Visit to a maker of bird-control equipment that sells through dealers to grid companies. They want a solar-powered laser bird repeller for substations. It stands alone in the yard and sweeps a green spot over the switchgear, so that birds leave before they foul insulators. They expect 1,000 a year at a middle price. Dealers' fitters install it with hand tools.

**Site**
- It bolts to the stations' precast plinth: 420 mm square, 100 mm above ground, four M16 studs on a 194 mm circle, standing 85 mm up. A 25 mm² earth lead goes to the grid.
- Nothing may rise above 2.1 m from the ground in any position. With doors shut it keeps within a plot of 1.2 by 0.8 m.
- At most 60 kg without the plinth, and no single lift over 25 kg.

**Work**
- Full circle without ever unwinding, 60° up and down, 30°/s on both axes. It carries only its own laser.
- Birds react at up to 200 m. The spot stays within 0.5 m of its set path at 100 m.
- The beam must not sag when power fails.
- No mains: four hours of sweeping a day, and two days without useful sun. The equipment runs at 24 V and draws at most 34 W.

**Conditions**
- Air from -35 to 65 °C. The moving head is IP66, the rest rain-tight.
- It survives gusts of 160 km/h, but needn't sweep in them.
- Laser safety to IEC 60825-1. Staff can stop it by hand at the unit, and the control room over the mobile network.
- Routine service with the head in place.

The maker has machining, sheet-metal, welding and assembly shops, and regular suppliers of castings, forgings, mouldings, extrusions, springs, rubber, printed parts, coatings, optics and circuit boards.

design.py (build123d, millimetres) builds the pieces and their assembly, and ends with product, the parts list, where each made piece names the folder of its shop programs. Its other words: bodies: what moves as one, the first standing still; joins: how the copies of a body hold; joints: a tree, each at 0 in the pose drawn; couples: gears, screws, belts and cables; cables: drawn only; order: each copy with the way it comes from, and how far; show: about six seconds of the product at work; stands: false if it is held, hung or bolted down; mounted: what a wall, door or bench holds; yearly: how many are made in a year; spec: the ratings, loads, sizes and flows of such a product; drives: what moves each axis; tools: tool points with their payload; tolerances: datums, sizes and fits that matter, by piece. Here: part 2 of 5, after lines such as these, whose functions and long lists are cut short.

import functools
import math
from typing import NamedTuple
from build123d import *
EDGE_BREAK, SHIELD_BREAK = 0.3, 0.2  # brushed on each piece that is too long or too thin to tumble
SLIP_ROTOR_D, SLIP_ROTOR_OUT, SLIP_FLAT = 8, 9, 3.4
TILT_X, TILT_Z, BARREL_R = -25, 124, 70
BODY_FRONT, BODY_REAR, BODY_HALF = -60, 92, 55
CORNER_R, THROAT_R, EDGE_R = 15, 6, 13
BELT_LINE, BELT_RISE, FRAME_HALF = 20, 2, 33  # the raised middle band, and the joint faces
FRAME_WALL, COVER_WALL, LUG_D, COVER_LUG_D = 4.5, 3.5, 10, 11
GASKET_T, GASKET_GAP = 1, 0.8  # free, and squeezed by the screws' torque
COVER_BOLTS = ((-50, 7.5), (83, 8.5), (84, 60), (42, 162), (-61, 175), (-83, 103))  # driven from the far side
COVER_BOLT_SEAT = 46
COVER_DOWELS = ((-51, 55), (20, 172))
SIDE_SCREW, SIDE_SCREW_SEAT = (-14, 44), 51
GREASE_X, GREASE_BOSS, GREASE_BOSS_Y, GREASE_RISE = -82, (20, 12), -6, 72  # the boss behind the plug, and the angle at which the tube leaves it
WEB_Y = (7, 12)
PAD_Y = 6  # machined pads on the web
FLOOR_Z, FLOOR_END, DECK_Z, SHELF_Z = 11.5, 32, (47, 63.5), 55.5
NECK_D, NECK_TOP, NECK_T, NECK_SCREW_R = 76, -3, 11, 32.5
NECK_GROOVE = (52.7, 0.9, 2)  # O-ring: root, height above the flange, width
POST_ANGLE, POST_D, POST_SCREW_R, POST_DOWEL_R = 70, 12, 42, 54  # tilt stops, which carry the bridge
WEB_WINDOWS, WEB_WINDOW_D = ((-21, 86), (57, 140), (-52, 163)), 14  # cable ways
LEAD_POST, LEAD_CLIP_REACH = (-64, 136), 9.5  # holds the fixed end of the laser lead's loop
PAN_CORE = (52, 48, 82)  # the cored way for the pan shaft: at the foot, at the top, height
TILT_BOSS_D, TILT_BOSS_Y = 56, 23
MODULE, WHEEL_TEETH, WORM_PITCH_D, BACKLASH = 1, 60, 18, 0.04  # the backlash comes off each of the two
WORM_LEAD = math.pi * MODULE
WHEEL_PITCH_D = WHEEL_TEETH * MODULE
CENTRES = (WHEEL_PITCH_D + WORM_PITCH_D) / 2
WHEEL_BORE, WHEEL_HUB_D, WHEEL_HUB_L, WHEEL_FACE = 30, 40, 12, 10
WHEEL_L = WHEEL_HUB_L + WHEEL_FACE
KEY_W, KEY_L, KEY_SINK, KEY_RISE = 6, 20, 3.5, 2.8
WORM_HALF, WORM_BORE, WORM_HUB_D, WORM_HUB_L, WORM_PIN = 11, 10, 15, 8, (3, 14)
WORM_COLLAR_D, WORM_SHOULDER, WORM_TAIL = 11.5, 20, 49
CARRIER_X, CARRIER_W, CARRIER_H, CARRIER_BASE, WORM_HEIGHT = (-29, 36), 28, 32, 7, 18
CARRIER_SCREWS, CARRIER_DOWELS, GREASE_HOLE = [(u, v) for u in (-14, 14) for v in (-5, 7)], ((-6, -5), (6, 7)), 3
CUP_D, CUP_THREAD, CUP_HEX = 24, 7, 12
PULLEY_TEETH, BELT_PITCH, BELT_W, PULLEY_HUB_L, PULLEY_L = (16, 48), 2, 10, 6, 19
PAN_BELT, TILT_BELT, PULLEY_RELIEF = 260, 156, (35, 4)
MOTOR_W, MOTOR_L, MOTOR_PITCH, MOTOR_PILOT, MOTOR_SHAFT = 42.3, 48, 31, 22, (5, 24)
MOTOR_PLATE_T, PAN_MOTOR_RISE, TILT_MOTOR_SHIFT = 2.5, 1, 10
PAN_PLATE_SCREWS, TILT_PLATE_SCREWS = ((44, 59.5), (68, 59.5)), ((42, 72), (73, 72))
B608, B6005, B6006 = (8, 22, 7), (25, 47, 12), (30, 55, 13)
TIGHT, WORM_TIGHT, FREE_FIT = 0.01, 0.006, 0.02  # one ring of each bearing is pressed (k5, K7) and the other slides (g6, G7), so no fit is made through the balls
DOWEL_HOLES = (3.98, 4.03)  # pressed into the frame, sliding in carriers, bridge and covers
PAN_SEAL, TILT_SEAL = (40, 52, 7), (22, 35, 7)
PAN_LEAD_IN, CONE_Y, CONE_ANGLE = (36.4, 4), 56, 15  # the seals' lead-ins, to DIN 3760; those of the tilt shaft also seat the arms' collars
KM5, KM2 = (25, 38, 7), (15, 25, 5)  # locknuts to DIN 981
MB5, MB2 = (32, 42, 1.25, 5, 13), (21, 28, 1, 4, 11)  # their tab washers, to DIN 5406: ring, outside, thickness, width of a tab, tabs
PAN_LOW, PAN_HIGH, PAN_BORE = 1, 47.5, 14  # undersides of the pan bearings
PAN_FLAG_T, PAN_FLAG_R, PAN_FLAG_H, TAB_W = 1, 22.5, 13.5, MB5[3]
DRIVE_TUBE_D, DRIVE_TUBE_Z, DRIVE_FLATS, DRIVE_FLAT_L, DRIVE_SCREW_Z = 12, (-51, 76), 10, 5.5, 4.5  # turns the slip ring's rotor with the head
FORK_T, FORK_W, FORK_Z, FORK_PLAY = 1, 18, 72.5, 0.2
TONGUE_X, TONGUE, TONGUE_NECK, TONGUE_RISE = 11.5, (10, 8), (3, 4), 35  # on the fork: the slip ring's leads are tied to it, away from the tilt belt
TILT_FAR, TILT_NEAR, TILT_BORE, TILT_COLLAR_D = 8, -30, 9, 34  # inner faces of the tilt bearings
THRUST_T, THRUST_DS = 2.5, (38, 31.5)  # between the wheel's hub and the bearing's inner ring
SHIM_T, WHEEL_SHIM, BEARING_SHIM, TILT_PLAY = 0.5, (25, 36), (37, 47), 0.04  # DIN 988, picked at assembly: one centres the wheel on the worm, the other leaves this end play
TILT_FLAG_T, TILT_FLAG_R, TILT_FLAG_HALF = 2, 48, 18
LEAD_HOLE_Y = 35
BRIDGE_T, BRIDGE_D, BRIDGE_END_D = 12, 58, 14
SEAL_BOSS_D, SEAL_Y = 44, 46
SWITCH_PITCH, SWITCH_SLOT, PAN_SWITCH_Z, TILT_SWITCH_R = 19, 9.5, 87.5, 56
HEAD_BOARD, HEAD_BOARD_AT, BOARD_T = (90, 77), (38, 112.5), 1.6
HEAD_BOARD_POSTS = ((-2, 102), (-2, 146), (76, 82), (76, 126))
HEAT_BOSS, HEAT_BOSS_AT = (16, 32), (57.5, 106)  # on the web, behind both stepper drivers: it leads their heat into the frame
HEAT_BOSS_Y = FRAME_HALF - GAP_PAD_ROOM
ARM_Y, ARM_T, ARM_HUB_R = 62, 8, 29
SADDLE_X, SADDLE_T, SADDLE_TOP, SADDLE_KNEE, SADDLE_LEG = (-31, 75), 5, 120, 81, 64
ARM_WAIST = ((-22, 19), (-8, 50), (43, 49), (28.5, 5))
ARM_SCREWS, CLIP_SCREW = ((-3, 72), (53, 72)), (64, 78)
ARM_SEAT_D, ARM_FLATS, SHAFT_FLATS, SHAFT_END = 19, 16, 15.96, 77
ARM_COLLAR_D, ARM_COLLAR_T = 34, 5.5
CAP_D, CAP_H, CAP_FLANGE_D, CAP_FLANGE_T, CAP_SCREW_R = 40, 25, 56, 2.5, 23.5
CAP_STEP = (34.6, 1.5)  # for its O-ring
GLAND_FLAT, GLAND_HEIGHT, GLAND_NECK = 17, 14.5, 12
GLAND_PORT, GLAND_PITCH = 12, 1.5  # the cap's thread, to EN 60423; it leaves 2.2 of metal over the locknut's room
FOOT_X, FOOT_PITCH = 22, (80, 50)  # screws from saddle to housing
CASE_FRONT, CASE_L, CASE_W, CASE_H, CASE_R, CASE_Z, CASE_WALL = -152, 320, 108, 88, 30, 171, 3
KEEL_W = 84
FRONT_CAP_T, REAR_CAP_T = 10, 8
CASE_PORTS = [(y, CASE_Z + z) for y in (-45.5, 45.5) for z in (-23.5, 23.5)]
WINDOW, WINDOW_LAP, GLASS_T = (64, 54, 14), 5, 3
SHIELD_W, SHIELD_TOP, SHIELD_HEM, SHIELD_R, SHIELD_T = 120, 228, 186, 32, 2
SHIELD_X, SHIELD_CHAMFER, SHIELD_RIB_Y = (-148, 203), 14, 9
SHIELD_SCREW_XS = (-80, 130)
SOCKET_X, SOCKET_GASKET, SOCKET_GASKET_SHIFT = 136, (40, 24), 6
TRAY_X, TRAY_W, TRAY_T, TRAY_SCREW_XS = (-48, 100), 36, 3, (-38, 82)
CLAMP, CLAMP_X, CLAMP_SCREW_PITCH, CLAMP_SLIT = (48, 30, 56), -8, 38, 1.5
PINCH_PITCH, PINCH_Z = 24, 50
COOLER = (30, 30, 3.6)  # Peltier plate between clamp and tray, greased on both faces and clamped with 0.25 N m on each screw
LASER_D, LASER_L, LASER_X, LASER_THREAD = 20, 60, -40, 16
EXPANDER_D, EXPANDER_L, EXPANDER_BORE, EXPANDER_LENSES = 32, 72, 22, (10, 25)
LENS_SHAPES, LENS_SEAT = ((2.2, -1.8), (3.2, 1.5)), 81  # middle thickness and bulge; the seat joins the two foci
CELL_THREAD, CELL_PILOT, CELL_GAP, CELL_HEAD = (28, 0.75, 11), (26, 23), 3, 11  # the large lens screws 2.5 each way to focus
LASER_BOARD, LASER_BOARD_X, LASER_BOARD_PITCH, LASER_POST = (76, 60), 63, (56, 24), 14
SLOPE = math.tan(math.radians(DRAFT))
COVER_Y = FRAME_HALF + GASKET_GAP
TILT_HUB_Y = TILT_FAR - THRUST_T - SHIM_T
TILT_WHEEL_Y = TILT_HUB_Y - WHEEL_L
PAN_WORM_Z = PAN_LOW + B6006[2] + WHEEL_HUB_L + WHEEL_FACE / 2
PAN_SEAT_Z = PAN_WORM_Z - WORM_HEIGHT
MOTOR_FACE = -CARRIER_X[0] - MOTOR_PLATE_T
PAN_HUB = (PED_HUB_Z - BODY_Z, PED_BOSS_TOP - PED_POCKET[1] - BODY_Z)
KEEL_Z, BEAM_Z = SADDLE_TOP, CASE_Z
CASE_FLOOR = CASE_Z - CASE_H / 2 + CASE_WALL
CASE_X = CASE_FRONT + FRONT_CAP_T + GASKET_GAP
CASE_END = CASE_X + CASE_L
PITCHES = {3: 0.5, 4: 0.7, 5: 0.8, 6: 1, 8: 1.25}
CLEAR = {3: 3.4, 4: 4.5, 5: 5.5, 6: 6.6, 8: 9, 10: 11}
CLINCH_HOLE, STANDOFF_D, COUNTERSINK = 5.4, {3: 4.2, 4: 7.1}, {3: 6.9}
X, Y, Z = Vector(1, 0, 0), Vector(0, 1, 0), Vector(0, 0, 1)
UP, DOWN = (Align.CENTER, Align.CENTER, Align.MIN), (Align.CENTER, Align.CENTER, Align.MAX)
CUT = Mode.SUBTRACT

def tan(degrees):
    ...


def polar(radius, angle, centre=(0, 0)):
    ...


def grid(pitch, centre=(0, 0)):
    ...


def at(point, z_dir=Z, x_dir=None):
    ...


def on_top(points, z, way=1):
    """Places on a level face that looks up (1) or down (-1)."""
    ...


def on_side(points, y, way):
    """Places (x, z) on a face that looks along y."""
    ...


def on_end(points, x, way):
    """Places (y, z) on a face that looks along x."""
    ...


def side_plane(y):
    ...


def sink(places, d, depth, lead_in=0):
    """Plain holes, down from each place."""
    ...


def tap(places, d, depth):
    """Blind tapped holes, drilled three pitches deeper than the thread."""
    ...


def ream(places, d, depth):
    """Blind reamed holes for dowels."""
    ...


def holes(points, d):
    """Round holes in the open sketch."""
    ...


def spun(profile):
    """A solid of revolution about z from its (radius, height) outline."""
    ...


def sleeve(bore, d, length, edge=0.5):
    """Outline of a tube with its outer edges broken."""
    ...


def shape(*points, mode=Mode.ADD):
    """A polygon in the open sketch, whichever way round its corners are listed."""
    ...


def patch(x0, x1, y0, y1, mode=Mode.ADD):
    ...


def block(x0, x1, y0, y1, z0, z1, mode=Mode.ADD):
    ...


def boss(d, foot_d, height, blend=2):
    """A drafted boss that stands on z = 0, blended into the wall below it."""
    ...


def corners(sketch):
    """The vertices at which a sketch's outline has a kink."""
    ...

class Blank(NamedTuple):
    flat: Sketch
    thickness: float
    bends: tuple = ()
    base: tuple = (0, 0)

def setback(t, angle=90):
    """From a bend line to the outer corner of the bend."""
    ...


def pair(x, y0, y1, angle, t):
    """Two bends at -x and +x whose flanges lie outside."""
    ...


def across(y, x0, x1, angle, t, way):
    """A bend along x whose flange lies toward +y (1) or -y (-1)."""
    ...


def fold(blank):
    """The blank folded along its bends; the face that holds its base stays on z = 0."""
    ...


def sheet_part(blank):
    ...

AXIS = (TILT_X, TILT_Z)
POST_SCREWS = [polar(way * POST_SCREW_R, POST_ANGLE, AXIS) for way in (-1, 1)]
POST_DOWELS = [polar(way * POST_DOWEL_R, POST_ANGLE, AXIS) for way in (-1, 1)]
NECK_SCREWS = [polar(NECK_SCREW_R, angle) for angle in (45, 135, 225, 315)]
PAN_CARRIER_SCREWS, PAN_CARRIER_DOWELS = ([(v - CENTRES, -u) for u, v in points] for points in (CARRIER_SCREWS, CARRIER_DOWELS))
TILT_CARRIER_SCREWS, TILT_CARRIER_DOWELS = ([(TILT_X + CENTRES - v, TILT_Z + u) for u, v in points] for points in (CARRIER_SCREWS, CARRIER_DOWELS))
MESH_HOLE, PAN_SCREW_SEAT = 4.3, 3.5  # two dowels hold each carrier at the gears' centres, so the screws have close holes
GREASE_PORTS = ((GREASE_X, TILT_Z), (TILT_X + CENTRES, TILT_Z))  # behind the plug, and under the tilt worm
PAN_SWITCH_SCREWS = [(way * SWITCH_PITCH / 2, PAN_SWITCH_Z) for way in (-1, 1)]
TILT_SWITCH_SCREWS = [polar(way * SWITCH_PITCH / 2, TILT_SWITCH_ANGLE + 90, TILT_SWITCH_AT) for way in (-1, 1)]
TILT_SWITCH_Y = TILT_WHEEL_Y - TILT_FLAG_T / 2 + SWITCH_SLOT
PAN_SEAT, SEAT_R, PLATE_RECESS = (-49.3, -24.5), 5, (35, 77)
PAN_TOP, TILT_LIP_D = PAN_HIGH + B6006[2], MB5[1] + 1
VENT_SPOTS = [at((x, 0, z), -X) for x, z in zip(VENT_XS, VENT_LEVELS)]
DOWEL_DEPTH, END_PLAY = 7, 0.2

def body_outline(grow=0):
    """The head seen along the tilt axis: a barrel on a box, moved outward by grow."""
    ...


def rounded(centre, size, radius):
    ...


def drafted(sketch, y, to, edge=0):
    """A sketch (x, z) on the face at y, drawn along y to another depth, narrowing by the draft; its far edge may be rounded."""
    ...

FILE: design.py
@functools.cache
def frame_bays(side):
    """The pan bay under the deck and the tilt bay above it, as they open at the near (-1) or far (1) joint face."""
    with BuildSketch() as bays:
        add(body_outline(-FRAME_WALL))
        patch(BODY_FRONT, FLOOR_END, 0, FLOOR_Z, CUT)
        shape((PAN_SEAT[0], FLOOR_Z), (PAN_SEAT[0] + 3.5, PAN_SEAT_Z + 1), (PAN_SEAT[1] - 3.5, PAN_SEAT_Z + 1), (PAN_SEAT[1], FLOOR_Z), mode=CUT)
        patch(BODY_FRONT - 10, FLOOR_END, *DECK_Z, CUT)
        patch(FLOOR_END, BODY_REAR, SHELF_Z, DECK_Z[1], CUT)
        holes(COVER_BOLTS[1:2] + COVER_BOLTS[3:] + COVER_DOWELS[1:], LUG_D)
        if side < 0:
            with Locations((SIDE_SCREW[0], SIDE_SCREW[1] + 4)):
                SlotCenterToCenter(8, LUG_D - 2, rotation=90, mode=CUT)
            for way in (-1, 1):
                with Locations(polar(way * (POST_SCREW_R + 15), POST_ANGLE, AXIS)):
                    SlotCenterToCenter(30, POST_D, rotation=POST_ANGLE, mode=CUT)
        fillet(corners(bays.sketch), 2)
    return bays.faces().sort_by(lambda face: face.area)[-2:]


def frame_pads():
    """Seats of the tilt carrier and of the tilt motor's bracket on the web."""
    (x0, z), (x1, _) = TILT_PLATE_SCREWS
    return [rounded((TILT_X + CENTRES, TILT_Z), (CARRIER_W, 56), 6.5), rounded(((x0 + x1) / 2, z + 5), (x1 - x0 + 13, 22), 6.5)]


def pan_core():
    foot, top, height = PAN_CORE
    return Pos(0, 0, NECK_TOP) * Solid.make_cone(foot / 2, top / 2, height - NECK_TOP)


@functools.cache
def frame_casting():
    """The middle of the head: a hoop with a floor, a deck and a web, open to both sides."""
    with BuildPart() as frame:
        for side in (-1, 1):
            add(drafted(body_outline(BELT_RISE + BELT_LINE * SLOPE), 0, side * BELT_LINE))
            add(drafted(body_outline((FRAME_HALF - BELT_LINE) * SLOPE), side * BELT_LINE, side * FRAME_HALF))
        with BuildSketch(Plane.XY.offset(NECK_TOP)):
            Circle(NECK_D / 2)
            Rectangle(NECK_D, 2 * FRAME_HALF, mode=Mode.INTERSECT)
        extrude(amount=5)
        for side, web in zip((-1, 1), WEB_Y):
            pan_bay, tilt_bay = frame_bays(side)
            add([drafted(pan_bay, side * FRAME_HALF, WEB_Y[0]), drafted(tilt_bay, side * FRAME_HALF, web)], mode=CUT)
        with Locations(*on_side([AXIS], WEB_Y[1], 1)):
            add(boss(TILT_BOSS_D, TILT_BOSS_D + 1, TILT_BOSS_Y - WEB_Y[1]))
        with Locations(*on_side(HEAD_BOARD_POSTS, WEB_Y[1], 1)):
            Cone(4.5, 3.5, FRAME_HALF - WEB_Y[1], align=UP)
        add(drafted(rounded(HEAT_BOSS_AT, [side + 2 * (HEAT_BOSS_Y - WEB_Y[1]) * SLOPE for side in HEAT_BOSS], 2.5), WEB_Y[1], HEAT_BOSS_Y))
        fillet(frame.edges(Select.LAST).group_by(Axis.Y)[0], 3)
        with Locations(*on_side([LEAD_POST], WEB_Y[1], 1)):
            Cone(5, 4, FRAME_HALF - WEB_Y[1], align=UP)
        add(drafted(rounded((GREASE_X + (GREASE_BOSS[1] - GREASE_BOSS[0]) / 2, TILT_Z), GREASE_BOSS, 5), WEB_Y[0], GREASE_BOSS_Y))
        with Locations(*on_side(TILT_SWITCH_SCREWS, WEB_Y[0], -1)):
            Cone(5, 4, WEB_Y[0] - TILT_SWITCH_Y, align=UP)
        add([drafted(pad, WEB_Y[0], PAD_Y) for pad in frame_pads()])
        with Locations(*on_side(WEB_WINDOWS, WEB_Y[0], 1)):
            Cone(WEB_WINDOW_D / 2, WEB_WINDOW_D / 2 + 0.3, WEB_Y[1] - WEB_Y[0], align=UP, mode=CUT)
        add(pan_core(), mode=CUT)
    return frame.part


def make_frame():
    near, far = (lambda points, side=side: on_side(points, side * FRAME_HALF, side) for side in (-1, 1))
    with BuildPart() as frame:
        add(frame_casting())
        # from below: the pan bearings' bore, the neck ring and the pan carrier
        sink(on_top([(0, 0)], NECK_TOP, -1), B6006[1] - TIGHT, PAN_TOP - NECK_TOP)
        sink(on_top([(0, 0)], NECK_TOP, -1), B6006[1] + FREE_FIT, PAN_HIGH - NECK_TOP, 0.5)  # it guides the upper bearing into its seat
        sink(on_top(PAN_CARRIER_DOWELS, NECK_TOP, -1), DOWEL_HOLES[0], PAN_SEAT_Z - NECK_TOP, 1)
        tap(on_top(NECK_SCREWS, NECK_TOP, -1), 4, 9)
        sink(on_top(PAN_CARRIER_SCREWS, NECK_TOP, -1), MESH_HOLE, PAN_SEAT_Z - NECK_TOP)
        sink(on_top(PAN_CARRIER_SCREWS, NECK_TOP, -1), 8, PAN_SCREW_SEAT - NECK_TOP)
        with BuildSketch(Plane.XZ):  # the pan carrier's seat
            with Locations((sum(PAN_SEAT) / 2, PAN_SEAT_Z + SEAT_R)):
                SlotCenterToCenter(PAN_SEAT[1] - PAN_SEAT[0], 2 * SEAT_R)
        extrude(amount=FRAME_HALF, both=True, mode=CUT)
        # from the near side: tilt bearing, bridge, tilt drive and switch
        sink(on_side([AXIS], WEB_Y[0], -1), B6005[1] + FREE_FIT, TILT_FAR + B6005[2] - WEB_Y[0], 0.5)
        sink(on_side([AXIS], WEB_Y[0], -1), TILT_LIP_D, TILT_BOSS_Y - WEB_Y[0])
        tap(near(POST_SCREWS), 5, 11)
        ream(near(POST_DOWELS + list(COVER_DOWELS)) + far(COVER_DOWELS), DOWEL_HOLES[0], DOWEL_DEPTH)
        sink(near([SIDE_SCREW]), 4, 14)
        sink(near(COVER_BOLTS), CLEAR[4], 2 * FRAME_HALF)
        sink(on_side(TILT_CARRIER_SCREWS, PAD_Y, -1), MESH_HOLE, WEB_Y[1] - PAD_Y)
        sink(on_side(TILT_CARRIER_DOWELS, PAD_Y, -1), DOWEL_HOLES[0], WEB_Y[1] - PAD_Y, 0.3)
        sink(on_side(TILT_PLATE_SCREWS, PAD_Y, -1), 4, WEB_Y[1] - PAD_Y)
        tap(on_side(TILT_SWITCH_SCREWS, TILT_SWITCH_Y, -1), 3, 7)
        # from the far side: board, clip, pan drive, switch and grease line
        tap(far(HEAD_BOARD_POSTS), 3, 8)
        tap(far([LEAD_POST]), 4, 9)
        sink(far([(-CENTRES, PAN_WORM_Z)]), *PULLEY_RELIEF)
        tap(on_side(GREASE_PORTS[:1], WEB_Y[1], 1), 5, 11)
        sink(on_side(GREASE_PORTS[1:], WEB_Y[1], 1), 5, WEB_Y[1] - PAD_Y)
        block(*PLATE_RECESS, MOTOR_FACE, FRAME_HALF, SHELF_Z - 3, DECK_Z[1] + 3, CUT)
        tap(on_side(PAN_PLATE_SCREWS, MOTOR_FACE, 1), 4, 10)
        sink(on_side(PAN_SWITCH_SCREWS, WEB_Y[1], 1), 3, WEB_Y[1] - WEB_Y[0])
        # from the front: vent and grease plug
        sink(VENT_SPOTS[:1], 6, 8)
        tap(VENT_SPOTS[1:], 6, 11.5)
        sink([spot * Pos(0, 0, 2) for spot in VENT_SPOTS], 12, 2)
    return frame.part


def lug_outline(point, d):
    """A boss for a bolt or dowel, run out to the nearest wall."""
    wall = body_outline(0).face().outer_wire().closest_points(Vector(point))[0] - Vector(point)
    with BuildSketch() as lug:
        with Locations(Vector(point) + wall / 2):
            SlotCenterToCenter(wall.length, d, rotation=math.degrees(math.atan2(wall.Y, wall.X)))
    return lug.sketch


@functools.cache
def cover_casting(side):
    """A dished side cover with its bosses; side is -1 (near) or 1 (far)."""
    joint, floor, lean = side * COVER_Y, BODY_HALF - COVER_WALL, 10 * SLOPE
    with BuildPart() as room:
        add(drafted(body_outline(lean - COVER_WALL), joint, side * floor, EDGE_R - COVER_WALL))
        for point in COVER_BOLTS + COVER_DOWELS:
            loft([side_plane(joint) * lug_outline(point, COVER_LUG_D), side_plane(side * BODY_HALF) * lug_outline(point, COVER_LUG_D + 1.5)], ruled=True, mode=CUT)
    with BuildPart() as cover:
        add(drafted(body_outline(lean), joint, side * BODY_HALF, EDGE_R))
        add(room.part, mode=CUT)
        with Locations(*on_side([AXIS], side * floor, -side)):
            add(boss(SEAL_BOSS_D, SEAL_BOSS_D + 0.6, floor - SEAL_Y))
        if side < 0:
            with Locations(*on_side([SIDE_SCREW], -floor, 1)):
                add(boss(COVER_LUG_D - 2, COVER_LUG_D + 1, floor - FRAME_HALF))
    return cover.part


def cover(side):
    inside = lambda points, y=COVER_Y: on_side(points, side * y, -side)
    with BuildPart() as part:
        add(cover_casting(side))
        sink(inside([AXIS], SEAL_Y), TILT_SEAL[1], TILT_SEAL[2] + 0.3, 0.5)
        sink(inside([AXIS], SEAL_Y), TILT_SEAL[0] + 2, BODY_HALF - SEAL_Y)
        ream(inside(COVER_DOWELS), DOWEL_HOLES[1], DOWEL_DEPTH - 1)
        screws, seat = ([SIDE_SCREW], SIDE_SCREW_SEAT) if side < 0 else (COVER_BOLTS, COVER_BOLT_SEAT)
        sink(on_side(screws, side * BODY_HALF, side), CLEAR[4], BODY_HALF - FRAME_HALF)
        sink(on_side(screws, side * BODY_HALF, side), 8, BODY_HALF - seat)
        if side < 0:
            tap(inside(COVER_BOLTS), 4, 11.5)
    return part.part


def make_near_cover():
    return cover(-1)


def make_far_cover():
    return cover(1)


def body_gasket_blank():
    with BuildSketch() as flat:
        add(body_outline(0))
        add(body_outline(-COVER_WALL), mode=CUT)
        with Locations(*COVER_BOLTS, *COVER_DOWELS):
            Circle(LUG_D / 2 + 1)
        fillet(corners(flat.sketch), 1)
        holes(COVER_BOLTS + COVER_DOWELS, CLEAR[4])
    return Blank(flat.sketch, GASKET_T, base=(0, 1))


def make_body_gasket():
    return sheet_part(body_gasket_blank())


def neck_ring_profile():
    """From its underside: the seal's bore, and a spigot that holds the lower bearing's outer ring."""
    r, seal, spigot, top = NECK_D / 2, PAN_SEAL[1] / 2, B6006[1] / 2 - 0.02, NECK_T + PAN_LOW - NECK_TOP - END_PLAY / 2
    return [(seal + 0.5, 0), (r - 1, 0), (r, 1), (r, NECK_T), (spigot, NECK_T), (spigot, top - 0.3), (spigot - 0.3, top), (24, top), (24, PAN_SEAL[2] + 0.3), (seal, PAN_SEAL[2] + 0.3), (seal, 0.5)]


def make_neck_ring():
    with BuildPart() as ring:
        add(spun(neck_ring_profile()))
        with Locations((0, 0, NECK_T + NECK_GROOVE[1])):
            add(spun(sleeve(NECK_GROOVE[0], NECK_D, NECK_GROOVE[2])), mode=CUT)
        sink(on_top(NECK_SCREWS, 0, -1), CLEAR[4], NECK_T)
        sink(on_top(NECK_SCREWS, 0, -1), 7.5, 5)
    return ring.part


def bridge_blank():
    with BuildSketch() as flat:
        lean = math.degrees(math.acos((BRIDGE_D - BRIDGE_END_D) / 2 / POST_DOWEL_R))
        flank = [polar(BRIDGE_D / 2, lean), polar(BRIDGE_END_D / 2, lean, (POST_DOWEL_R, 0))]
        half = flank + [(x, -y) for x, y in flank[::-1]]
        shape(*half, *[(-x, -y) for x, y in half])
        Circle(BRIDGE_D / 2)
        with PolarLocations(POST_DOWEL_R, 2):
            Circle(BRIDGE_END_D / 2)
        Circle(TILT_LIP_D / 2, mode=CUT)
    return Blank(flat.sketch, BRIDGE_T, base=(POST_SCREW_R, 0))


BRIDGE_SEAT = B6005[2] - TILT_NEAR - FRAME_HALF + SHIM_T + TILT_PLAY


def make_bearing_bridge():
    with BuildPart() as bridge:
        add(fold(bridge_blank()))
        sink([at((0, 0, BRIDGE_T))], B6005[1] + FREE_FIT, BRIDGE_SEAT, 0.5)
        sink(on_top([(-POST_SCREW_R, 0), (POST_SCREW_R, 0)], BRIDGE_T), CLEAR[5], BRIDGE_T)
        sink(on_top([(-POST_DOWEL_R, 0), (POST_DOWEL_R, 0)], BRIDGE_T), DOWEL_HOLES[1], BRIDGE_T, 0.3)
    return bridge.part


# ======================================================================== Shafts and gearing

PAN_SHAFT_ENDS = (PAN_HUB[0] - MB5[2] - KM5[2] - 1, PAN_TOP + PAN_FLAG_T + MB5[2] + KM5[2] + 1)
PAN_KEY_ZS = (sum(PAN_HUB) / 2, PAN_LOW + B6006[2] + WHEEL_L / 2)
TILT_FLAG_Y = TILT_WHEEL_Y - TILT_FLAG_T
TILT_KEY_Y = TILT_FLAG_Y + (KEY_L - KEY_W) / 2 - 0.5  # the key's round end lies in the collar, and the flag on its flanks
RELIEF, UNDERCUT = 2.5, 1  # thread reliefs
TAB_FLOORS = {KM5: 10.5, KM2: 6}  # slots for the inner tabs of the lock washers and the pan flag, from the shaft's axis
PAN_TAB_SLOTS = ((PAN_SHAFT_ENDS[0], PAN_HUB[0]), (PAN_TOP - 1, PAN_SHAFT_ENDS[1]))
TILT_TAB_SLOT = (TILT_FAR + B6005[2], TILT_FAR + B6005[2] + 12)  # it runs on past the thread, where the tab drops in
ARM_TAB_SLOTS = ((-SHAFT_END, -ARM_Y - ARM_T), (ARM_Y + ARM_T, SHAFT_END))
WORM_JOURNAL_END, WORM_FLAT, WORM_PIN_Z = WORM_SHOULDER + B608[2], 3.5, WORM_HALF + WORM_HUB_L / 2


def pan_shaft_profile():
    """Only the lower bearing is pressed on; a long cone picks up wheel, spacer and upper bearing, which slide."""
    (low, high), seat, free, thread = PAN_SHAFT_ENDS, (B6006[0] + TIGHT) / 2, (B6006[0] - FREE_FIT) / 2, KM5[0] / 2
    foot, top, collar, step = PAN_HUB[0] + 1, PAN_TOP - 0.5, PAN_SEAL[0] / 2, PAN_LOW + B6006[2]
    return [(PAN_BORE / 2, low), (thread - 1, low), (thread, low + 1), (thread, foot - RELIEF), (thread - UNDERCUT, foot - RELIEF), (thread - UNDERCUT, foot),
            (free - 0.5, foot), (free, foot + 0.5), (free, PAN_HUB[1]), (PAN_LEAD_IN[0] / 2, PAN_HUB[1]), (collar, PAN_HUB[1] + PAN_LEAD_IN[1]), (collar, PAN_LOW - 1), (collar - 1, PAN_LOW),
            (seat, PAN_LOW), (seat, step - 1), (free, step), (free, top - 3), (free - 1.7, top),
            (thread - UNDERCUT, top), (thread - UNDERCUT, top + RELIEF), (thread, top + RELIEF), (thread, high - 1), (thread - 1, high), (PAN_BORE / 2, high)]


def keyway(place):
    """The room of a key, from its floor outward."""
    with BuildPart() as slot:
        with BuildSketch(Plane(place).offset(-KEY_SINK)):
            SlotOverall(KEY_L, KEY_W)
        extrude(amount=KEY_W)
    return slot.part


def tab_slot(size, width, ends, way=1):
    """The room of a lock washer's inner tab, on the +x (1) or -x (-1) side of a shaft."""
    with BuildPart() as slot:
        with BuildSketch(Plane((way * TAB_FLOORS[size], 0, sum(ends) / 2), x_dir=Z, z_dir=X * way)):
            SlotCenterToCenter(ends[1] - ends[0], width)
        extrude(amount=KEY_W)
    return slot.part


def make_pan_shaft():
    with BuildPart() as shaft:
        add(spun(pan_shaft_profile()))
        add([keyway(at((WHEEL_BORE / 2, 0, z), X, Z)) for z in PAN_KEY_ZS], mode=CUT)
        add([tab_slot(KM5, MB5[3], ends) for ends in PAN_TAB_SLOTS], mode=CUT)
    return shaft.part


def tilt_shaft_profile():
    """Along the tilt axis, from the near end to the far end."""
    land, journal, seat, thread, arm = TILT_SEAL[0] / 2, (B6005[0] + TIGHT) / 2, WHEEL_BORE / 2, KM2[0] / 2, ARM_SEAT_D / 2 - 0.01
    neck, near, nut = ARM_Y + ARM_T - 0.5, TILT_NEAR - B6005[2] - 1, TILT_FAR + B6005[2] - 0.5
    tip = nut + MB5[2] + KM5[2] + 1.5
    end = [(land, CONE_Y), (arm, CONE_Y + (land - arm) / tan(CONE_ANGLE)), (arm, neck - 0.5), (arm - 0.5, neck), (thread - 0.7, neck), (thread - 0.7, neck + 1.6), (thread, neck + 1.6),
           (thread, SHAFT_END - 0.7), (thread - 0.7, SHAFT_END), (TILT_BORE / 2, SHAFT_END)]
    middle = [(land, near), (journal - 0.5, near), (journal, near + 0.5), (journal, TILT_NEAR), (TILT_COLLAR_D / 2, TILT_NEAR), (TILT_COLLAR_D / 2, TILT_FLAG_Y), (seat, TILT_FLAG_Y),
              (seat, TILT_HUB_Y - 1), (seat - 0.5, TILT_HUB_Y - 0.5), (journal, TILT_HUB_Y - 0.5), (journal, nut - RELIEF + 1), (KM5[0] / 2 - UNDERCUT, nut - RELIEF + 1), (KM5[0] / 2 - UNDERCUT, nut + 1),
              (KM5[0] / 2, nut + 1), (KM5[0] / 2, tip - 1), (KM5[0] / 2 - 1, tip), (land, tip)]
    return [(r, -z) for r, z in end[::-1]] + middle + end


def make_tilt_shaft():
    with BuildPart() as shaft:
        add(spun(tilt_shaft_profile()))
        add(keyway(at((WHEEL_BORE / 2, 0, TILT_KEY_Y), X, Z)), mode=CUT)
        add([tab_slot(KM5, MB5[3], TILT_TAB_SLOT, -1), *[tab_slot(KM2, MB2[3], ends) for ends in ARM_TAB_SLOTS]], mode=CUT)
        for end in (-1, 1):
            for way in (-1, 1):
                block(way * SHAFT_FLATS / 2, way * ARM_SEAT_D, -ARM_SEAT_D, ARM_SEAT_D, end * ARM_Y, end * SHAFT_END, CUT)
        sink([at((TILT_SEAL[0] / 2, 0, LEAD_HOLE_Y), X)], TILT_BORE, TILT_SEAL[0] / 2)  # the laser lead leaves toward the front, away from the board
    return shaft.part


def thrust_collar_profile():
    """Wide end toward the wheel's hub; the narrow end touches only the bearing's inner ring."""
    bore, (wide, narrow) = B6005[0] / 2 + 0.04, (d / 2 for d in THRUST_DS)
    return [(bore, 0), (wide, 0), (wide, 1), (narrow, THRUST_T), (bore + 0.3, THRUST_T), (bore, THRUST_T - 0.3)]


def make_thrust_collar():
    with BuildPart() as collar:
        add(spun(thrust_collar_profile()))
    return collar.part


def arm_collar_profile():
    """The arm's locknut wedges it on the shaft's cone, and clamps the arm on its face."""
    mouth, bore = TILT_SEAL[0] / 2 - (ARM_Y - ARM_COLLAR_T - CONE_Y) * tan(CONE_ANGLE), ARM_SEAT_D / 2 + 0.05
    return [(mouth, 0), *sleeve(2 * bore, ARM_COLLAR_D, ARM_COLLAR_T)[1:], (bore, (mouth - bore) / tan(CONE_ANGLE))]


def make_arm_collar():
    with BuildPart() as collar:
        add(spun(arm_collar_profile()))
    return collar.part


DRIVE_TUBE_L = DRIVE_TUBE_Z[1] - DRIVE_TUBE_Z[0]
TIE_AT = (TONGUE[0] + 1) / 2  # from the tongue's bend to the middle of its neck


def make_drive_tube():
    """It is screwed to the slip ring's rotor and carries its leads up the pan shaft, so they neither twist nor rub."""
    with BuildPart() as tube:
        Cylinder(DRIVE_TUBE_D / 2, DRIVE_TUBE_L, align=UP)
        sink([at((0, 0, DRIVE_TUBE_L))], SLIP_ROTOR_D, DRIVE_TUBE_L, 0.5)
        for way in (-1, 1):
            block(way * DRIVE_FLATS / 2, way * DRIVE_TUBE_D, -DRIVE_TUBE_D, DRIVE_TUBE_D, DRIVE_TUBE_L - DRIVE_FLAT_L, DRIVE_TUBE_L, CUT)
        sink(on_end([(0, DRIVE_SCREW_Z)], DRIVE_TUBE_D / 2, 1), 3, DRIVE_TUBE_D / 2)
    return tube.part


def drive_fork_blank():
    """It lies under the pan switch; its prongs take the drive tube's flats with play."""
    t, s = FORK_T, setback(FORK_T)
    line = PAN_SWITCH_Z - FORK_Z - s
    axis, half = line - s + t + WEB_Y[1], TONGUE[1] / 2
    with BuildSketch() as flat:
        RectangleRounded(SWITCH_PITCH + 8, 8, 3)
        patch(-FORK_W / 2, FORK_W / 2, 0, axis + DRIVE_TUBE_D / 2)
        patch(0, -TONGUE_X - TONGUE[0], axis - half, axis + half)
        with Locations(*[(-TONGUE_X - TIE_AT, axis + way * half) for way in (-1, 1)]):
            Rectangle(TONGUE_NECK[0], TONGUE[1] - TONGUE_NECK[1], mode=CUT)
        with Locations((0, axis + 3)):
            RectangleRounded(DRIVE_FLATS + FORK_PLAY, DRIVE_TUBE_D + 8, 2, mode=CUT)
        holes([(way * SWITCH_PITCH / 2, 0) for way in (-1, 1)], CLEAR[3])
    return Blank(flat.sketch, t, [pair(TONGUE_X, axis - half, axis + half, -TONGUE_RISE, t)[1], across(line, -FORK_W / 2, FORK_W / 2, -90, t, 1)])


def make_drive_fork():
    return sheet_part(drive_fork_blank())


def spacer_profile():
    return sleeve(WHEEL_BORE + 0.1, 37, PAN_HIGH - PAN_LOW - B6006[2] - WHEEL_L)


def make_wheel_spacer():
    with BuildPart() as spacer:
        add(spun(spacer_profile()))
    return spacer.part


WORM_ROOT, WORM_TIP = WORM_PITCH_D / 2 - 1.25 * MODULE, WORM_PITCH_D / 2 + MODULE
WORM_GROOVE = WORM_LEAD / 2 + BACKLASH - 2.5 * MODULE * tan(20)  # width at the root


def wheel_flank(height, reach, side):
    """The point of a gap on +x that the worm's flank generates, at this height above the wheel's middle and this reach from the worm's axis."""
    radius = math.hypot(reach, height)
    along = side * (WORM_LEAD / 4 + BACKLASH / 2 - (radius - WORM_PITCH_D / 2) * tan(20)) + MODULE / 2 * math.atan2(height, reach)
    slope = -side * tan(20) * reach / radius - MODULE / 2 * height / radius**2
    x, y = CENTRES - reach, (WORM_PITCH_D / 2 - reach) / slope
    return Vector(x, y, height).rotate(Axis.Z, math.degrees(2 * (along - y) / WHEEL_PITCH_D))


def wheel_gap(height):
    deep, shallow = math.sqrt((WORM_TIP + MODULE / 2) ** 2 - height**2), WORM_ROOT - MODULE / 4
    left, right = ([wheel_flank(height, reach, side) for reach in (deep, (deep + shallow) / 2, shallow)[::side]] for side in (1, -1))
    return Wire([Edge.make_three_point_arc(*left), Edge.make_line(left[2], right[0]), Edge.make_three_point_arc(*right), Edge.make_line(right[2], left[0])])


@functools.cache
def make_worm_wheel():
    """Hub end first. Its teeth are throated, and touch the worm along a line; a tooth lies on +x."""
    middle, hub, rim = WHEEL_L - WHEEL_FACE / 2, WHEEL_HUB_D / 2, WHEEL_PITCH_D / 2 + 1.5 * MODULE
    gap = Pos(0, 0, middle) * Solid.make_loft([wheel_gap(k * (WHEEL_FACE / 4 + 0.1)) for k in range(-2, 3)])
    with BuildPart() as wheel:
        add(spun([(0, 0), (hub - 0.5, 0), (hub, 0.5), (hub, WHEEL_HUB_L), (rim, WHEEL_HUB_L), (rim, WHEEL_L), (0, WHEEL_L)]))
        with Locations((0, 0, middle)):
            Torus(CENTRES, WORM_PITCH_D / 2 - MODULE, mode=CUT)
        sink([at((0, 0, WHEEL_L)), at((0, 0, 0), -Z)], WHEEL_BORE + 0.02, WHEEL_L, 1)
        block(0, WHEEL_BORE / 2 + KEY_RISE, -KEY_W / 2 - 0.01, KEY_W / 2 + 0.01, 0, WHEEL_L, CUT)
        with PolarLocations(0, WHEEL_TEETH, 180 / WHEEL_TEETH):
            add(gap, mode=CUT, clean=False)
    return wheel.part


@functools.cache
def make_worm():
    """One right-hand start; the groove crosses +x at z = 0."""
    turns, out, end = math.ceil(WORM_HALF / WORM_LEAD), 2.5 * MODULE, WORM_HALF + WORM_HUB_L
    flare, bore, hub = WORM_GROOVE / 2 + out * tan(20), WORM_BORE / 2, WORM_HUB_D / 2
    section = Face(Wire.make_polygon([(WORM_ROOT, 0, -WORM_GROOVE / 2), (WORM_ROOT + out, 0, -flare), (WORM_ROOT + out, 0, flare), (WORM_ROOT, 0, WORM_GROOVE / 2)]))
    groove = Solid.sweep(section, Wire([Edge.make_helix(WORM_LEAD, WORM_LEAD, WORM_ROOT)]), is_frenet=True)
    blank = [(bore, -WORM_HALF), (hub, -WORM_HALF), (WORM_TIP, 1.5 - WORM_HALF), (WORM_TIP, WORM_HALF - 1.5), (hub, WORM_HALF), (hub, end), (bore, end)]
    with BuildPart() as worm:
        add(spun(blank), rotation=(0, 0, 90))
        sink(on_end([(0, WORM_PIN_Z)], hub, 1), WORM_PIN[0], WORM_HUB_D)
        for k in range(-turns, turns):
            add(Pos(0, 0, k * WORM_LEAD) * groove, mode=CUT, clean=False)
    return worm.part

def worm_shaft_profile():
    """Pulley end first; the worm slides up to the collar."""
    tail, journal, collar, seat = B608[0] / 2 - 0.01, (B608[0] + WORM_TIGHT) / 2, WORM_COLLAR_D / 2, WORM_BORE / 2 - 0.01
    return [(0, -WORM_TAIL), (tail - 0.5, -WORM_TAIL), (tail, 0.5 - WORM_TAIL), (tail, -WORM_JOURNAL_END - 1), (journal, -WORM_JOURNAL_END), (journal, -WORM_SHOULDER),
            (collar, -WORM_SHOULDER), (collar, -WORM_HALF), (seat, -WORM_HALF), (seat, WORM_SHOULDER - 1), (seat - 0.2, WORM_SHOULDER), (journal, WORM_SHOULDER),
            (journal, WORM_JOURNAL_END - 0.5), (journal - 0.5, WORM_JOURNAL_END), (0, WORM_JOURNAL_END)]


def make_worm_shaft():
    with BuildPart() as shaft:
        add(spun(worm_shaft_profile()))
        sink(on_end([(0, WORM_PIN_Z)], WORM_BORE / 2, 1), WORM_PIN[0], WORM_BORE)
        block(WORM_FLAT, B608[0], -B608[0], B608[0], -WORM_TAIL, PULLEY_HUB_L + 1 - WORM_TAIL, CUT)  # for the pulley's set screw
    return shaft.part


CARRIER_LIP_D = 17


def make_worm_carrier():
    """x runs along the worm, y toward the wheel; the base lies on z = 0."""
    end = on_end([(0, WORM_HEIGHT)], CARRIER_X[1], 1)
    with BuildPart() as carrier:
        block(*CARRIER_X, -CARRIER_W / 2, CARRIER_W / 2, 0, CARRIER_H)
        block(-WORM_SHOULDER, WORM_SHOULDER, -CARRIER_W, CARRIER_W, CARRIER_BASE, CARRIER_H, CUT)
        sink(on_top([(0, CENTRES)], CARRIER_BASE), B6006[1] + 2, CARRIER_BASE)  # lets the pan bearings pass
        sink(end, CARRIER_LIP_D, CARRIER_X[1] - CARRIER_X[0])
        sink([at((x, 0, WORM_HEIGHT), X) for x in (-WORM_SHOULDER, WORM_JOURNAL_END)], B608[1] + FREE_FIT, B608[2], 0.4)
        sink(end, CUP_D - 1, CARRIER_X[1] - WORM_JOURNAL_END)
        sink(end, CUP_D, CUP_THREAD)
        sink(on_top(CARRIER_SCREWS, CARRIER_BASE), 4, CARRIER_BASE)
        sink(on_top(CARRIER_DOWELS, 0, -1), DOWEL_HOLES[1], CARRIER_BASE, 0.3)
        sink(on_top([(0, 0)], 0, -1), GREASE_HOLE, CARRIER_BASE)
    return carrier.part


def cup_profile():
    """Its nose, at z = 0, bears on the worm bearing's outer ring."""
    length, nose = CARRIER_X[1] - WORM_JOURNAL_END, B608[1] / 2 - 0.3
    step = length - CUP_THREAD + 0.5
    return [(9, 0), (nose, 0), (nose, step), (CUP_D / 2 - 0.7, step), (CUP_D / 2, step + 0.7), (CUP_D / 2, length - 0.7), (CUP_D / 2 - 0.7, length), (CUP_HEX / 2, length), (CUP_HEX / 2, 1.5), (9, 1.5)]


def make_preload_cup():
    """Screwed in with thread lock until the worm has no end play."""
    with BuildPart() as cup:
        add(spun(cup_profile()))
        with BuildSketch():
            RegularPolygon(CUP_HEX / 2 + 0.05, 6, major_radius=False)
        extrude(amount=CUP_D, mode=CUT)
    return cup.part


def belt_centres(length):
    small, large = (teeth * BELT_PITCH / (2 * math.pi) for teeth in PULLEY_TEETH)
    free = (length - math.pi * (small + large)) / 4
    return free + math.sqrt(free**2 - (large - small) ** 2 / 2)


PAN_MOTOR_AT = (math.sqrt(belt_centres(PAN_BELT) ** 2 - PAN_MOTOR_RISE**2) - CENTRES, PAN_WORM_Z + PAN_MOTOR_RISE)
TILT_WORM_Y = TILT_WHEEL_Y + WHEEL_FACE / 2
TILT_MOTOR_AT = (TILT_X + CENTRES + math.sqrt(belt_centres(TILT_BELT) ** 2 - TILT_MOTOR_SHIFT**2), TILT_WORM_Y - TILT_MOTOR_SHIFT)
MOTOR_SCREWS = grid((MOTOR_PITCH, MOTOR_PITCH))


def motor_cutouts(slots):
    holes([(0, 0)], MOTOR_PILOT + 0.3)
    holes(MOTOR_SCREWS, CLEAR[3])
    with Locations(*slots):
        SlotCenterToCenter(3, CLEAR[4], mode=CUT)


def pan_motor_plate_blank():
    slots = [(x - PAN_MOTOR_AT[0], z - PAN_MOTOR_AT[1]) for x, z in PAN_PLATE_SCREWS]
    with BuildSketch() as flat:
        RectangleRounded(42, 42, 7)
        patch(slots[0][0] - 6.2, slots[1][0] + 6.5, 10, slots[0][1] + 5)
        fillet(corners(flat.sketch), 2)
        motor_cutouts(slots)
    return Blank(flat.sketch, MOTOR_PLATE_T, base=(0, 16))


def make_pan_motor_plate():
    return sheet_part(pan_motor_plate_blank())


def tilt_motor_bracket_blank():
    t, s = MOTOR_PLATE_T, setback(MOTOR_PLATE_T)
    line, face = PAD_Y - TILT_MOTOR_AT[1] - s, TILT_Z - MOTOR_FACE
    slots = [(x - TILT_MOTOR_AT[0], s - line - face + z) for x, z in TILT_PLATE_SCREWS]
    with BuildSketch() as flat:
        patch(-22.5, 22.5, slots[0][1] - 5, 21)
        fillet(flat.vertices(), 5)
        motor_cutouts(slots)
    return Blank(flat.sketch, t, [across(-line, -22.5, 22.5, 90, t, -1)], (0, 16))


def make_tilt_motor_bracket():
    return sheet_part(tilt_motor_bracket_blank())


def pan_flag_blank():
    """A tab washer whose upright vane passes the pan switch."""
    t, s = PAN_FLAG_T, setback(PAN_FLAG_T)
    line = PAN_FLAG_R - s
    with BuildSketch() as flat:
        Circle(KM5[1] / 2 - 1)
        patch(0, s - line - PAN_FLAG_H, -4, 4)
        Circle(KM5[0] / 2 + 0.1, mode=CUT)
        patch(TAB_FLOORS[KM5] + 0.2, KM5[0] / 2 + 1, 0.1 - TAB_W / 2, TAB_W / 2 - 0.1)
    return Blank(flat.sketch, t, pair(line, -4, 4, 90, t)[1:], (0, 15))


def make_pan_flag():
    return sheet_part(pan_flag_blank())


def tilt_flag_blank():
    """A keyed vane for the tilt switch; its edges meet the pads of the stops."""
    with BuildSketch() as flat:
        shape((0, 0), polar(2 * TILT_FLAG_R, 90 - POST_ANGLE - TILT_FLAG_HALF), polar(2 * TILT_FLAG_R, 90 - POST_ANGLE + TILT_FLAG_HALF))
        Circle(TILT_FLAG_R, mode=Mode.INTERSECT)
        Circle(WHEEL_HUB_D / 2 + 2)
        fillet(corners(flat.sketch), 2)
        Circle(WHEEL_BORE / 2 + 0.1, mode=CUT)
        patch(0, WHEEL_BORE / 2 + KEY_RISE, -KEY_W / 2 - 0.05, KEY_W / 2 + 0.05, CUT)
    return Blank(flat.sketch, TILT_FLAG_T, base=(0, 18))


def make_tilt_flag():
    return sheet_part(tilt_flag_blank())


# ======================================================================== Cradle

CAP_SCREWS = [polar(CAP_SCREW_R, angle) for angle in (90, 210, 330)]
FOOT_SCREWS = grid(FOOT_PITCH, (FOOT_X, 0))
ARM_RECESS, CAP_ROOM = (10, 3), ((MB2[1] + 1, MB2[2] + KM2[2] + 0.3), (20, CAP_H - 2.5))


def arm_blank(hand):
    """Outer face up; the far arm (-1) is the mirror of the near one."""
    (front, rear), top, flip = SADDLE_X, SADDLE_TOP - SADDLE_T, lambda p: (hand * p[0], p[1])
    hub_front, waist_front, waist_rear, hub_rear = map(flip, ARM_WAIST)
    knees = [flip((front, SADDLE_KNEE)), flip((front, top)), flip((rear, top)), flip((rear, SADDLE_KNEE))]
    with BuildSketch() as flat:
        with BuildLine():
            ThreePointArc(hub_front, waist_front, knees[0])
            Polyline(*knees)
            ThreePointArc(knees[3], waist_rear, hub_rear)
            ThreePointArc(hub_rear, (0, -ARM_HUB_R), hub_front)
        make_face()
        fillet(flat.vertices().filter_by(lambda v: v.Y > ARM_HUB_R), 2)
        Circle(ARM_FLATS / 2 - 1, mode=CUT)
    return Blank(flat.sketch, ARM_T, base=(0, 25))


def arm_seat():
    with BuildSketch() as seat:
        Circle(ARM_SEAT_D / 2 + 0.01)
        Rectangle(ARM_FLATS + 0.02, 2 * ARM_SEAT_D, mode=Mode.INTERSECT)
    return seat.sketch


def arm(hand):
    top = lambda points: on_top([(hand * x, y) for x, y in points], ARM_T)
    with BuildPart() as part:
        add(fold(arm_blank(hand)))
        extrude(arm_seat(), ARM_T, mode=CUT)
        chamfer(part.faces().sort_by(Axis.Z)[0].inner_wires()[0].edges(), 0.3)
        sink(top(CAP_SCREWS), 3, ARM_T)
        if hand > 0:
            sink(top([CLIP_SCREW]), 4, ARM_T)
        sink(top(ARM_SCREWS), CLEAR[5], ARM_T)
        sink(top(ARM_SCREWS), *ARM_RECESS)
    return part.part


def make_near_arm():
    return arm(1)


def make_far_arm():
    return arm(-1)


def hub_cap_profile():
    (nut, low), (way, high), r = *CAP_ROOM, CAP_D / 2
    return [(CAP_STEP[0] / 2, 0), (CAP_FLANGE_D / 2, 0), (CAP_FLANGE_D / 2, CAP_FLANGE_T - 0.5), (CAP_FLANGE_D / 2 - 0.5, CAP_FLANGE_T), (r, CAP_FLANGE_T), (r, CAP_H - 1.5), (r - 1.5, CAP_H),
            (0, CAP_H), (0, high), (way / 2, high), (way / 2, low), (nut / 2, low), (nut / 2, CAP_STEP[1]), (CAP_STEP[0] / 2, CAP_STEP[1])]


def make_hub_cap():
    with BuildPart() as cap:
        add(spun(hub_cap_profile()))
        sink(on_top(CAP_SCREWS, CAP_FLANGE_T), CLEAR[3], CAP_FLANGE_T)
    return cap.part


def make_gland_cap():
    with BuildPart() as cap:
        add(make_hub_cap())
        block(-CAP_D, CAP_D, -CAP_D, -GLAND_FLAT, CAP_FLANGE_T + 0.5, CAP_H, CUT)
        sink(on_side([(0, GLAND_HEIGHT)], -GLAND_FLAT, -1), GLAND_PORT, GLAND_FLAT - 5)
    return cap.part


def saddle_blank():
    t, s, (front, rear) = SADDLE_T, setback(SADDLE_T), SADDLE_X
    line = ARM_Y - s
    down = lambda z: line - s + SADDLE_TOP - z
    half = [(front, down(SADDLE_KNEE + 3)), (ARM_SCREWS[0][0] - 9, down(SADDLE_LEG)), (ARM_SCREWS[1][0] + 4, down(SADDLE_LEG)), (rear, down(SADDLE_KNEE + 3))]
    with BuildSketch() as flat:
        shape(*half, *[(x, -y) for x, y in half[::-1]])
        holes(FOOT_SCREWS, CLEAR[6])
    return Blank(flat.sketch, t, [across(way * line, front, rear, 90, t, way) for way in (1, -1)])


def make_saddle():
    with BuildPart() as saddle:
        add(fold(saddle_blank()))
        for way in (-1, 1):
            sink(on_side([(x, SADDLE_TOP - z) for x, z in ARM_SCREWS], way * ARM_Y, way), 5, SADDLE_T)
    return saddle.part


# ======================================================================== Laser housing. Sections lie in (y, z) of the cradle.

TRAY_SCREWS = [(x, 0) for x in TRAY_SCREW_XS]
CLAMP_SCREWS = [(way * CLAMP_SCREW_PITCH / 2, 0) for way in (-1, 1)]
PINCH_SCREWS = [(way * PINCH_PITCH / 2, PINCH_Z) for way in (-1, 1)]
LASER_BOARD_POSTS = grid(LASER_BOARD_PITCH, (LASER_BOARD_X, 0))
CLAMP_Z = CASE_FLOOR + TRAY_T + COOLER[2]
BEAM_HEIGHT = BEAM_Z - CLAMP_Z
CASE_TOP, SHIELD_BOSS, SHIELD_THREAD = CASE_Z + CASE_H / 2, 14, 8.5
GLASS = tuple(size + 2 * WINDOW_LAP for size in WINDOW[:2])
GLASS_BED, GLASS_DEPTH = (GLASS[0] + 2, GLASS[1] + 2, WINDOW[2] + WINDOW_LAP + 1), GLASS_T + 0.5
PORT_SEAT, PORT_THREAD = 5, 13  # metal under the heads of the cap screws, and their threads
FOOT_THREAD, CLAMP_THREAD, SOCKET_HOLE = 13, 11, 16.25


@functools.cache
def case_outline():
    with BuildSketch() as outline:
        with Locations((0, CASE_Z)):
            RectangleRounded(CASE_W, CASE_H, CASE_R)
        patch(-KEEL_W / 2, KEEL_W / 2, KEEL_Z, CASE_Z)
        fillet(corners(outline.sketch), 2.5)
    return outline.sketch


@functools.cache
def case_section():
    """A tube with four screw ports, two hooked ribs for the tray and a strip for the sunshield's screws."""
    groove = TRAY_W / 2 + 0.3
    with BuildSketch() as room:
        with Locations((0, CASE_Z)):
            RectangleRounded(CASE_W - 2 * CASE_WALL, CASE_H - 2 * CASE_WALL, CASE_R - CASE_WALL)
        holes(CASE_PORTS, 10)
        patch(-5, 5, CASE_TOP - SHIELD_BOSS, CASE_TOP, CUT)
        for way in (-1, 1):
            patch(way * groove, way * 30, CASE_FLOOR - 1, CASE_FLOOR + 10, CUT)
            patch(way * (groove - 2.5), way * groove, CASE_FLOOR + TRAY_T + 0.4, CASE_FLOOR + 6, CUT)
        fillet(corners(room.sketch), 0.5)
    with BuildSketch() as section:
        add(case_outline())
        add(room.sketch, mode=CUT)
        holes(CASE_PORTS, 4 - PITCHES[4])
    return section.sketch


def make_laser_housing():
    with BuildPart() as housing:
        extrude(Plane.YZ.offset(CASE_X) * case_section(), CASE_L)
        sink(on_end(CASE_PORTS, CASE_X, -1) + on_end(CASE_PORTS, CASE_END, 1), 4, PORT_THREAD)
        tap(on_top(FOOT_SCREWS, KEEL_Z, -1), 6, FOOT_THREAD)
        sink(on_top([(SOCKET_X, 0)], KEEL_Z, -1), SOCKET_HOLE, CASE_FLOOR - KEEL_Z)
        sink(on_top(TRAY_SCREWS, KEEL_Z, -1), CLEAR[4], CASE_FLOOR - KEEL_Z)
        tap(on_top([(x, 0) for x in SHIELD_SCREW_XS], CASE_TOP), 4, SHIELD_THREAD)
    return housing.part


def front_cap_blank():
    with BuildSketch() as flat:
        add(case_outline())
        add(rounded((0, BEAM_Z), WINDOW[:2], WINDOW[2]), mode=CUT)
    return Blank(flat.sketch, FRONT_CAP_T, base=(0, KEEL_Z + 2))


def make_front_cap():
    """Inner face on z = 0, where the window is bedded."""
    with BuildPart() as cap:
        add(fold(front_cap_blank()))
        extrude(rounded((0, BEAM_Z), GLASS_BED[:2], GLASS_BED[2]), GLASS_DEPTH, mode=CUT)
        chamfer(cap.faces().sort_by(Axis.Z)[-1].edges(), 1)
        sink(on_top(CASE_PORTS, FRONT_CAP_T), CLEAR[4], FRONT_CAP_T)
        sink(on_top(CASE_PORTS, FRONT_CAP_T), 8, FRONT_CAP_T - PORT_SEAT)
    return cap.part


def rear_cap_blank():
    return Blank(case_outline(), REAR_CAP_T, base=(0, CASE_Z))


def make_rear_cap():
    with BuildPart() as cap:
        add(fold(rear_cap_blank()))
        chamfer(cap.faces().sort_by(Axis.Z)[-1].edges(), 1)
        sink(on_top(CASE_PORTS, REAR_CAP_T), CLEAR[4], REAR_CAP_T)
        sink(on_top(CASE_PORTS, REAR_CAP_T), 8, REAR_CAP_T - PORT_SEAT)
        sink(on_top([(0, CASE_Z)], REAR_CAP_T), 6, REAR_CAP_T)  # vent
    return cap.part


def cap_gasket_blank():
    with BuildSketch() as flat:
        add(case_outline())
        add(rounded((0, CASE_Z), (CASE_W - 2 * CASE_WALL, CASE_H - 2 * CASE_WALL), CASE_R - CASE_WALL), mode=CUT)
        with Locations(*CASE_PORTS):
            Circle(5)
        fillet(corners(flat.sketch), 1)
        holes(CASE_PORTS, CLEAR[4])
    return Blank(flat.sketch, GASKET_T, base=(0, KEEL_Z + 2))


def make_cap_gasket():
    return sheet_part(cap_gasket_blank())


def socket_gasket_blank():
    with BuildSketch() as flat:
        with Locations((SOCKET_GASKET_SHIFT, 0)):
            SlotOverall(*SOCKET_GASKET)
        holes([(0, 0)], 16)
    return Blank(flat.sketch, GASKET_T, base=(16, 0))


def make_socket_gasket():
    return sheet_part(socket_gasket_blank())


@functools.cache
def shield_section():
    with BuildSketch() as section:
        with Locations((0, SHIELD_TOP - 50)):
            RectangleRounded(SHIELD_W, 100, SHIELD_R)
            RectangleRounded(SHIELD_W - 2 * SHIELD_T, 100 - 2 * SHIELD_T, SHIELD_R - SHIELD_T, mode=CUT)
        patch(-SHIELD_W, SHIELD_W, 0, SHIELD_HEM, CUT)
        for way in (-1, 1):
            patch(way * SHIELD_RIB_Y, way * (SHIELD_RIB_Y + SHIELD_T), CASE_TOP, SHIELD_TOP - 1)
        fillet(corners(section.sketch), 0.5)
    return section.sketch


def make_sunshield():
    (front, rear), rise = SHIELD_X, SHIELD_TOP - SHIELD_HEM
    with BuildPart() as shield:
        extrude(Plane.YZ.offset(front - rise) * shield_section(), rear - front + rise)
        with BuildSketch(Plane.XZ):  # the peak over the window, and the cropped rear corners
            shape((front + 1, SHIELD_HEM - 1), (front - rise - 1, SHIELD_TOP + 1), (front - rise - 1, SHIELD_HEM - 1))
            shape((rear - SHIELD_CHAMFER - 1, SHIELD_HEM - 1), (rear + 1, SHIELD_HEM - 1), (rear + 1, SHIELD_HEM + SHIELD_CHAMFER + 1))
        extrude(amount=SHIELD_W, both=True, mode=CUT)
        ends = [edge for face in shield.faces().filter_by(GeomType.PLANE) if abs(face.normal_at().X) > 0.5 for edge in face.edges()]
        fillet([edge for edge in ends if ends.count(edge) == 1], SHIELD_BREAK)
        sink(on_top([(x, 0) for x in SHIELD_SCREW_XS], SHIELD_TOP), CLEAR[4], SHIELD_T)
    return shield.part


def optics_tray_blank():
    with BuildSketch() as flat:
        patch(*TRAY_X, -TRAY_W / 2, TRAY_W / 2)
        fillet(flat.vertices(), 3)
    return Blank(flat.sketch, TRAY_T)


def make_optics_tray():
    with BuildPart() as part:
        add(fold(optics_tray_blank()))
        sink(on_top(TRAY_SCREWS, TRAY_T), CLINCH_HOLE, TRAY_T)
        sink(on_top(LASER_BOARD_POSTS, TRAY_T), STANDOFF_D[3], TRAY_T)
        with Locations(*on_top([(CLAMP_X + x, y) for x, y in CLAMP_SCREWS], 0, -1)):
            CounterSinkHole(CLEAR[3] / 2, COUNTERSINK[3] / 2, TRAY_T, 90)
    return part.part


def make_laser_clamp():
    """A slit block that grips the diode module and leads its heat into the cooler."""
    length, width, height = CLAMP
    pinch = on_side(PINCH_SCREWS, -width / 2, -1)
    with BuildPart() as clamp:
        Box(*CLAMP, align=UP)
        sink(on_end([(0, BEAM_HEIGHT)], length / 2, 1), LASER_D, length, 0.5)
        block(-length, length, -CLAMP_SLIT / 2, CLAMP_SLIT / 2, BEAM_HEIGHT, height, CUT)
        sink(pinch, 4, width)
        sink(pinch, CLEAR[4], width / 2)
        tap(on_top(CLAMP_SCREWS, 0, -1), 3, CLAMP_THREAD)
    return clamp.part


EXPANDER_SPIGOT, LENS_T = 6, 4
CELL_Z, CELL_CORE, CELL_SCREW_Z = EXPANDER_L + CELL_GAP, CELL_THREAD[2] + 2, EXPANDER_L - CELL_THREAD[2] - 4.5


def expander_profile():
    """Its thread, from z = 0 down, goes into the diode module, with the small lens bedded in it; the cell screws into the other end."""
    small, core, pilot, way = EXPANDER_LENSES[0] / 2 + 0.05, (CELL_THREAD[0] - CELL_THREAD[1]) / 2, CELL_PILOT[0] / 2 + 0.01, EXPANDER_BORE / 2
    r, thread, length, tail = EXPANDER_D / 2, LASER_THREAD / 2, EXPANDER_L, -EXPANDER_SPIGOT
    step, floor = length - CELL_CORE, length - CELL_PILOT[1] - 1
    return [(small, tail), (thread - 0.5, tail), (thread, tail + 0.5), (thread, -1.6), (thread - 0.6, -1.6), (thread - 0.6, 0), (r - 2, 0), (r, 2), (r, length - 0.5), (r - 0.5, length),
            (core + 0.5, length), (core, length - 0.5), (core, step), (pilot, step - 0.6), (pilot, floor), (way, floor), (way, 10), (4, 10), (4, tail + LENS_T), (small, tail + LENS_T)]


def make_expander_tube():
    with BuildPart() as tube:
        add(spun(expander_profile()))
        sink([at((0, 0, EXPANDER_L))], CELL_THREAD[0], CELL_THREAD[2])
        sink(on_side([(0, CELL_SCREW_Z)], -EXPANDER_D / 2, -1), 3, EXPANDER_D / 2)
    return tube.part


def lens_cell_profile():
    """Its head stands on z = 0, with the large lens bedded in it; a set screw on the pilot keeps the focus."""
    r, seat, way, floor = EXPANDER_D / 2, EXPANDER_LENSES[1] / 2 + 0.05, EXPANDER_BORE / 2, LENS_SEAT - CELL_Z
    thread, pilot, step, tail = CELL_THREAD[0] / 2, CELL_PILOT[0] / 2 - 0.02, -CELL_THREAD[2], -CELL_PILOT[1]
    return [(way, tail), (pilot - 0.5, tail), (pilot, tail + 0.5), (pilot, step - 1), (thread, step), (thread, -1.6), (thread - 0.6, -1.6), (thread - 0.6, 0), (r - 0.5, 0), (r, 0.5),
            (r, CELL_HEAD - 0.5), (r - 0.5, CELL_HEAD), (seat, CELL_HEAD), (seat, floor), (way, floor)]


def make_lens_cell():
    with BuildPart() as cell:
        add(spun(lens_cell_profile()))
    return cell.part


# ======================================================================== Circuit boards

HEAD_BOARD_CORNER = 14
HEAD_BOARD_HOLES = [(HEAD_BOARD_AT[0] - x, z - HEAD_BOARD_AT[1]) for x, z in HEAD_BOARD_POSTS]
HEAD_SOCKETS = {"ring": (44, -26, 0), "laser": (25, 37.5, 90), "pan motor": (-20, -37.5, 270), "pan switch": (20, -37.5, 270), "tilt motor": (-19, 24, 90), "tilt switch": (10, 37.5, 90)}
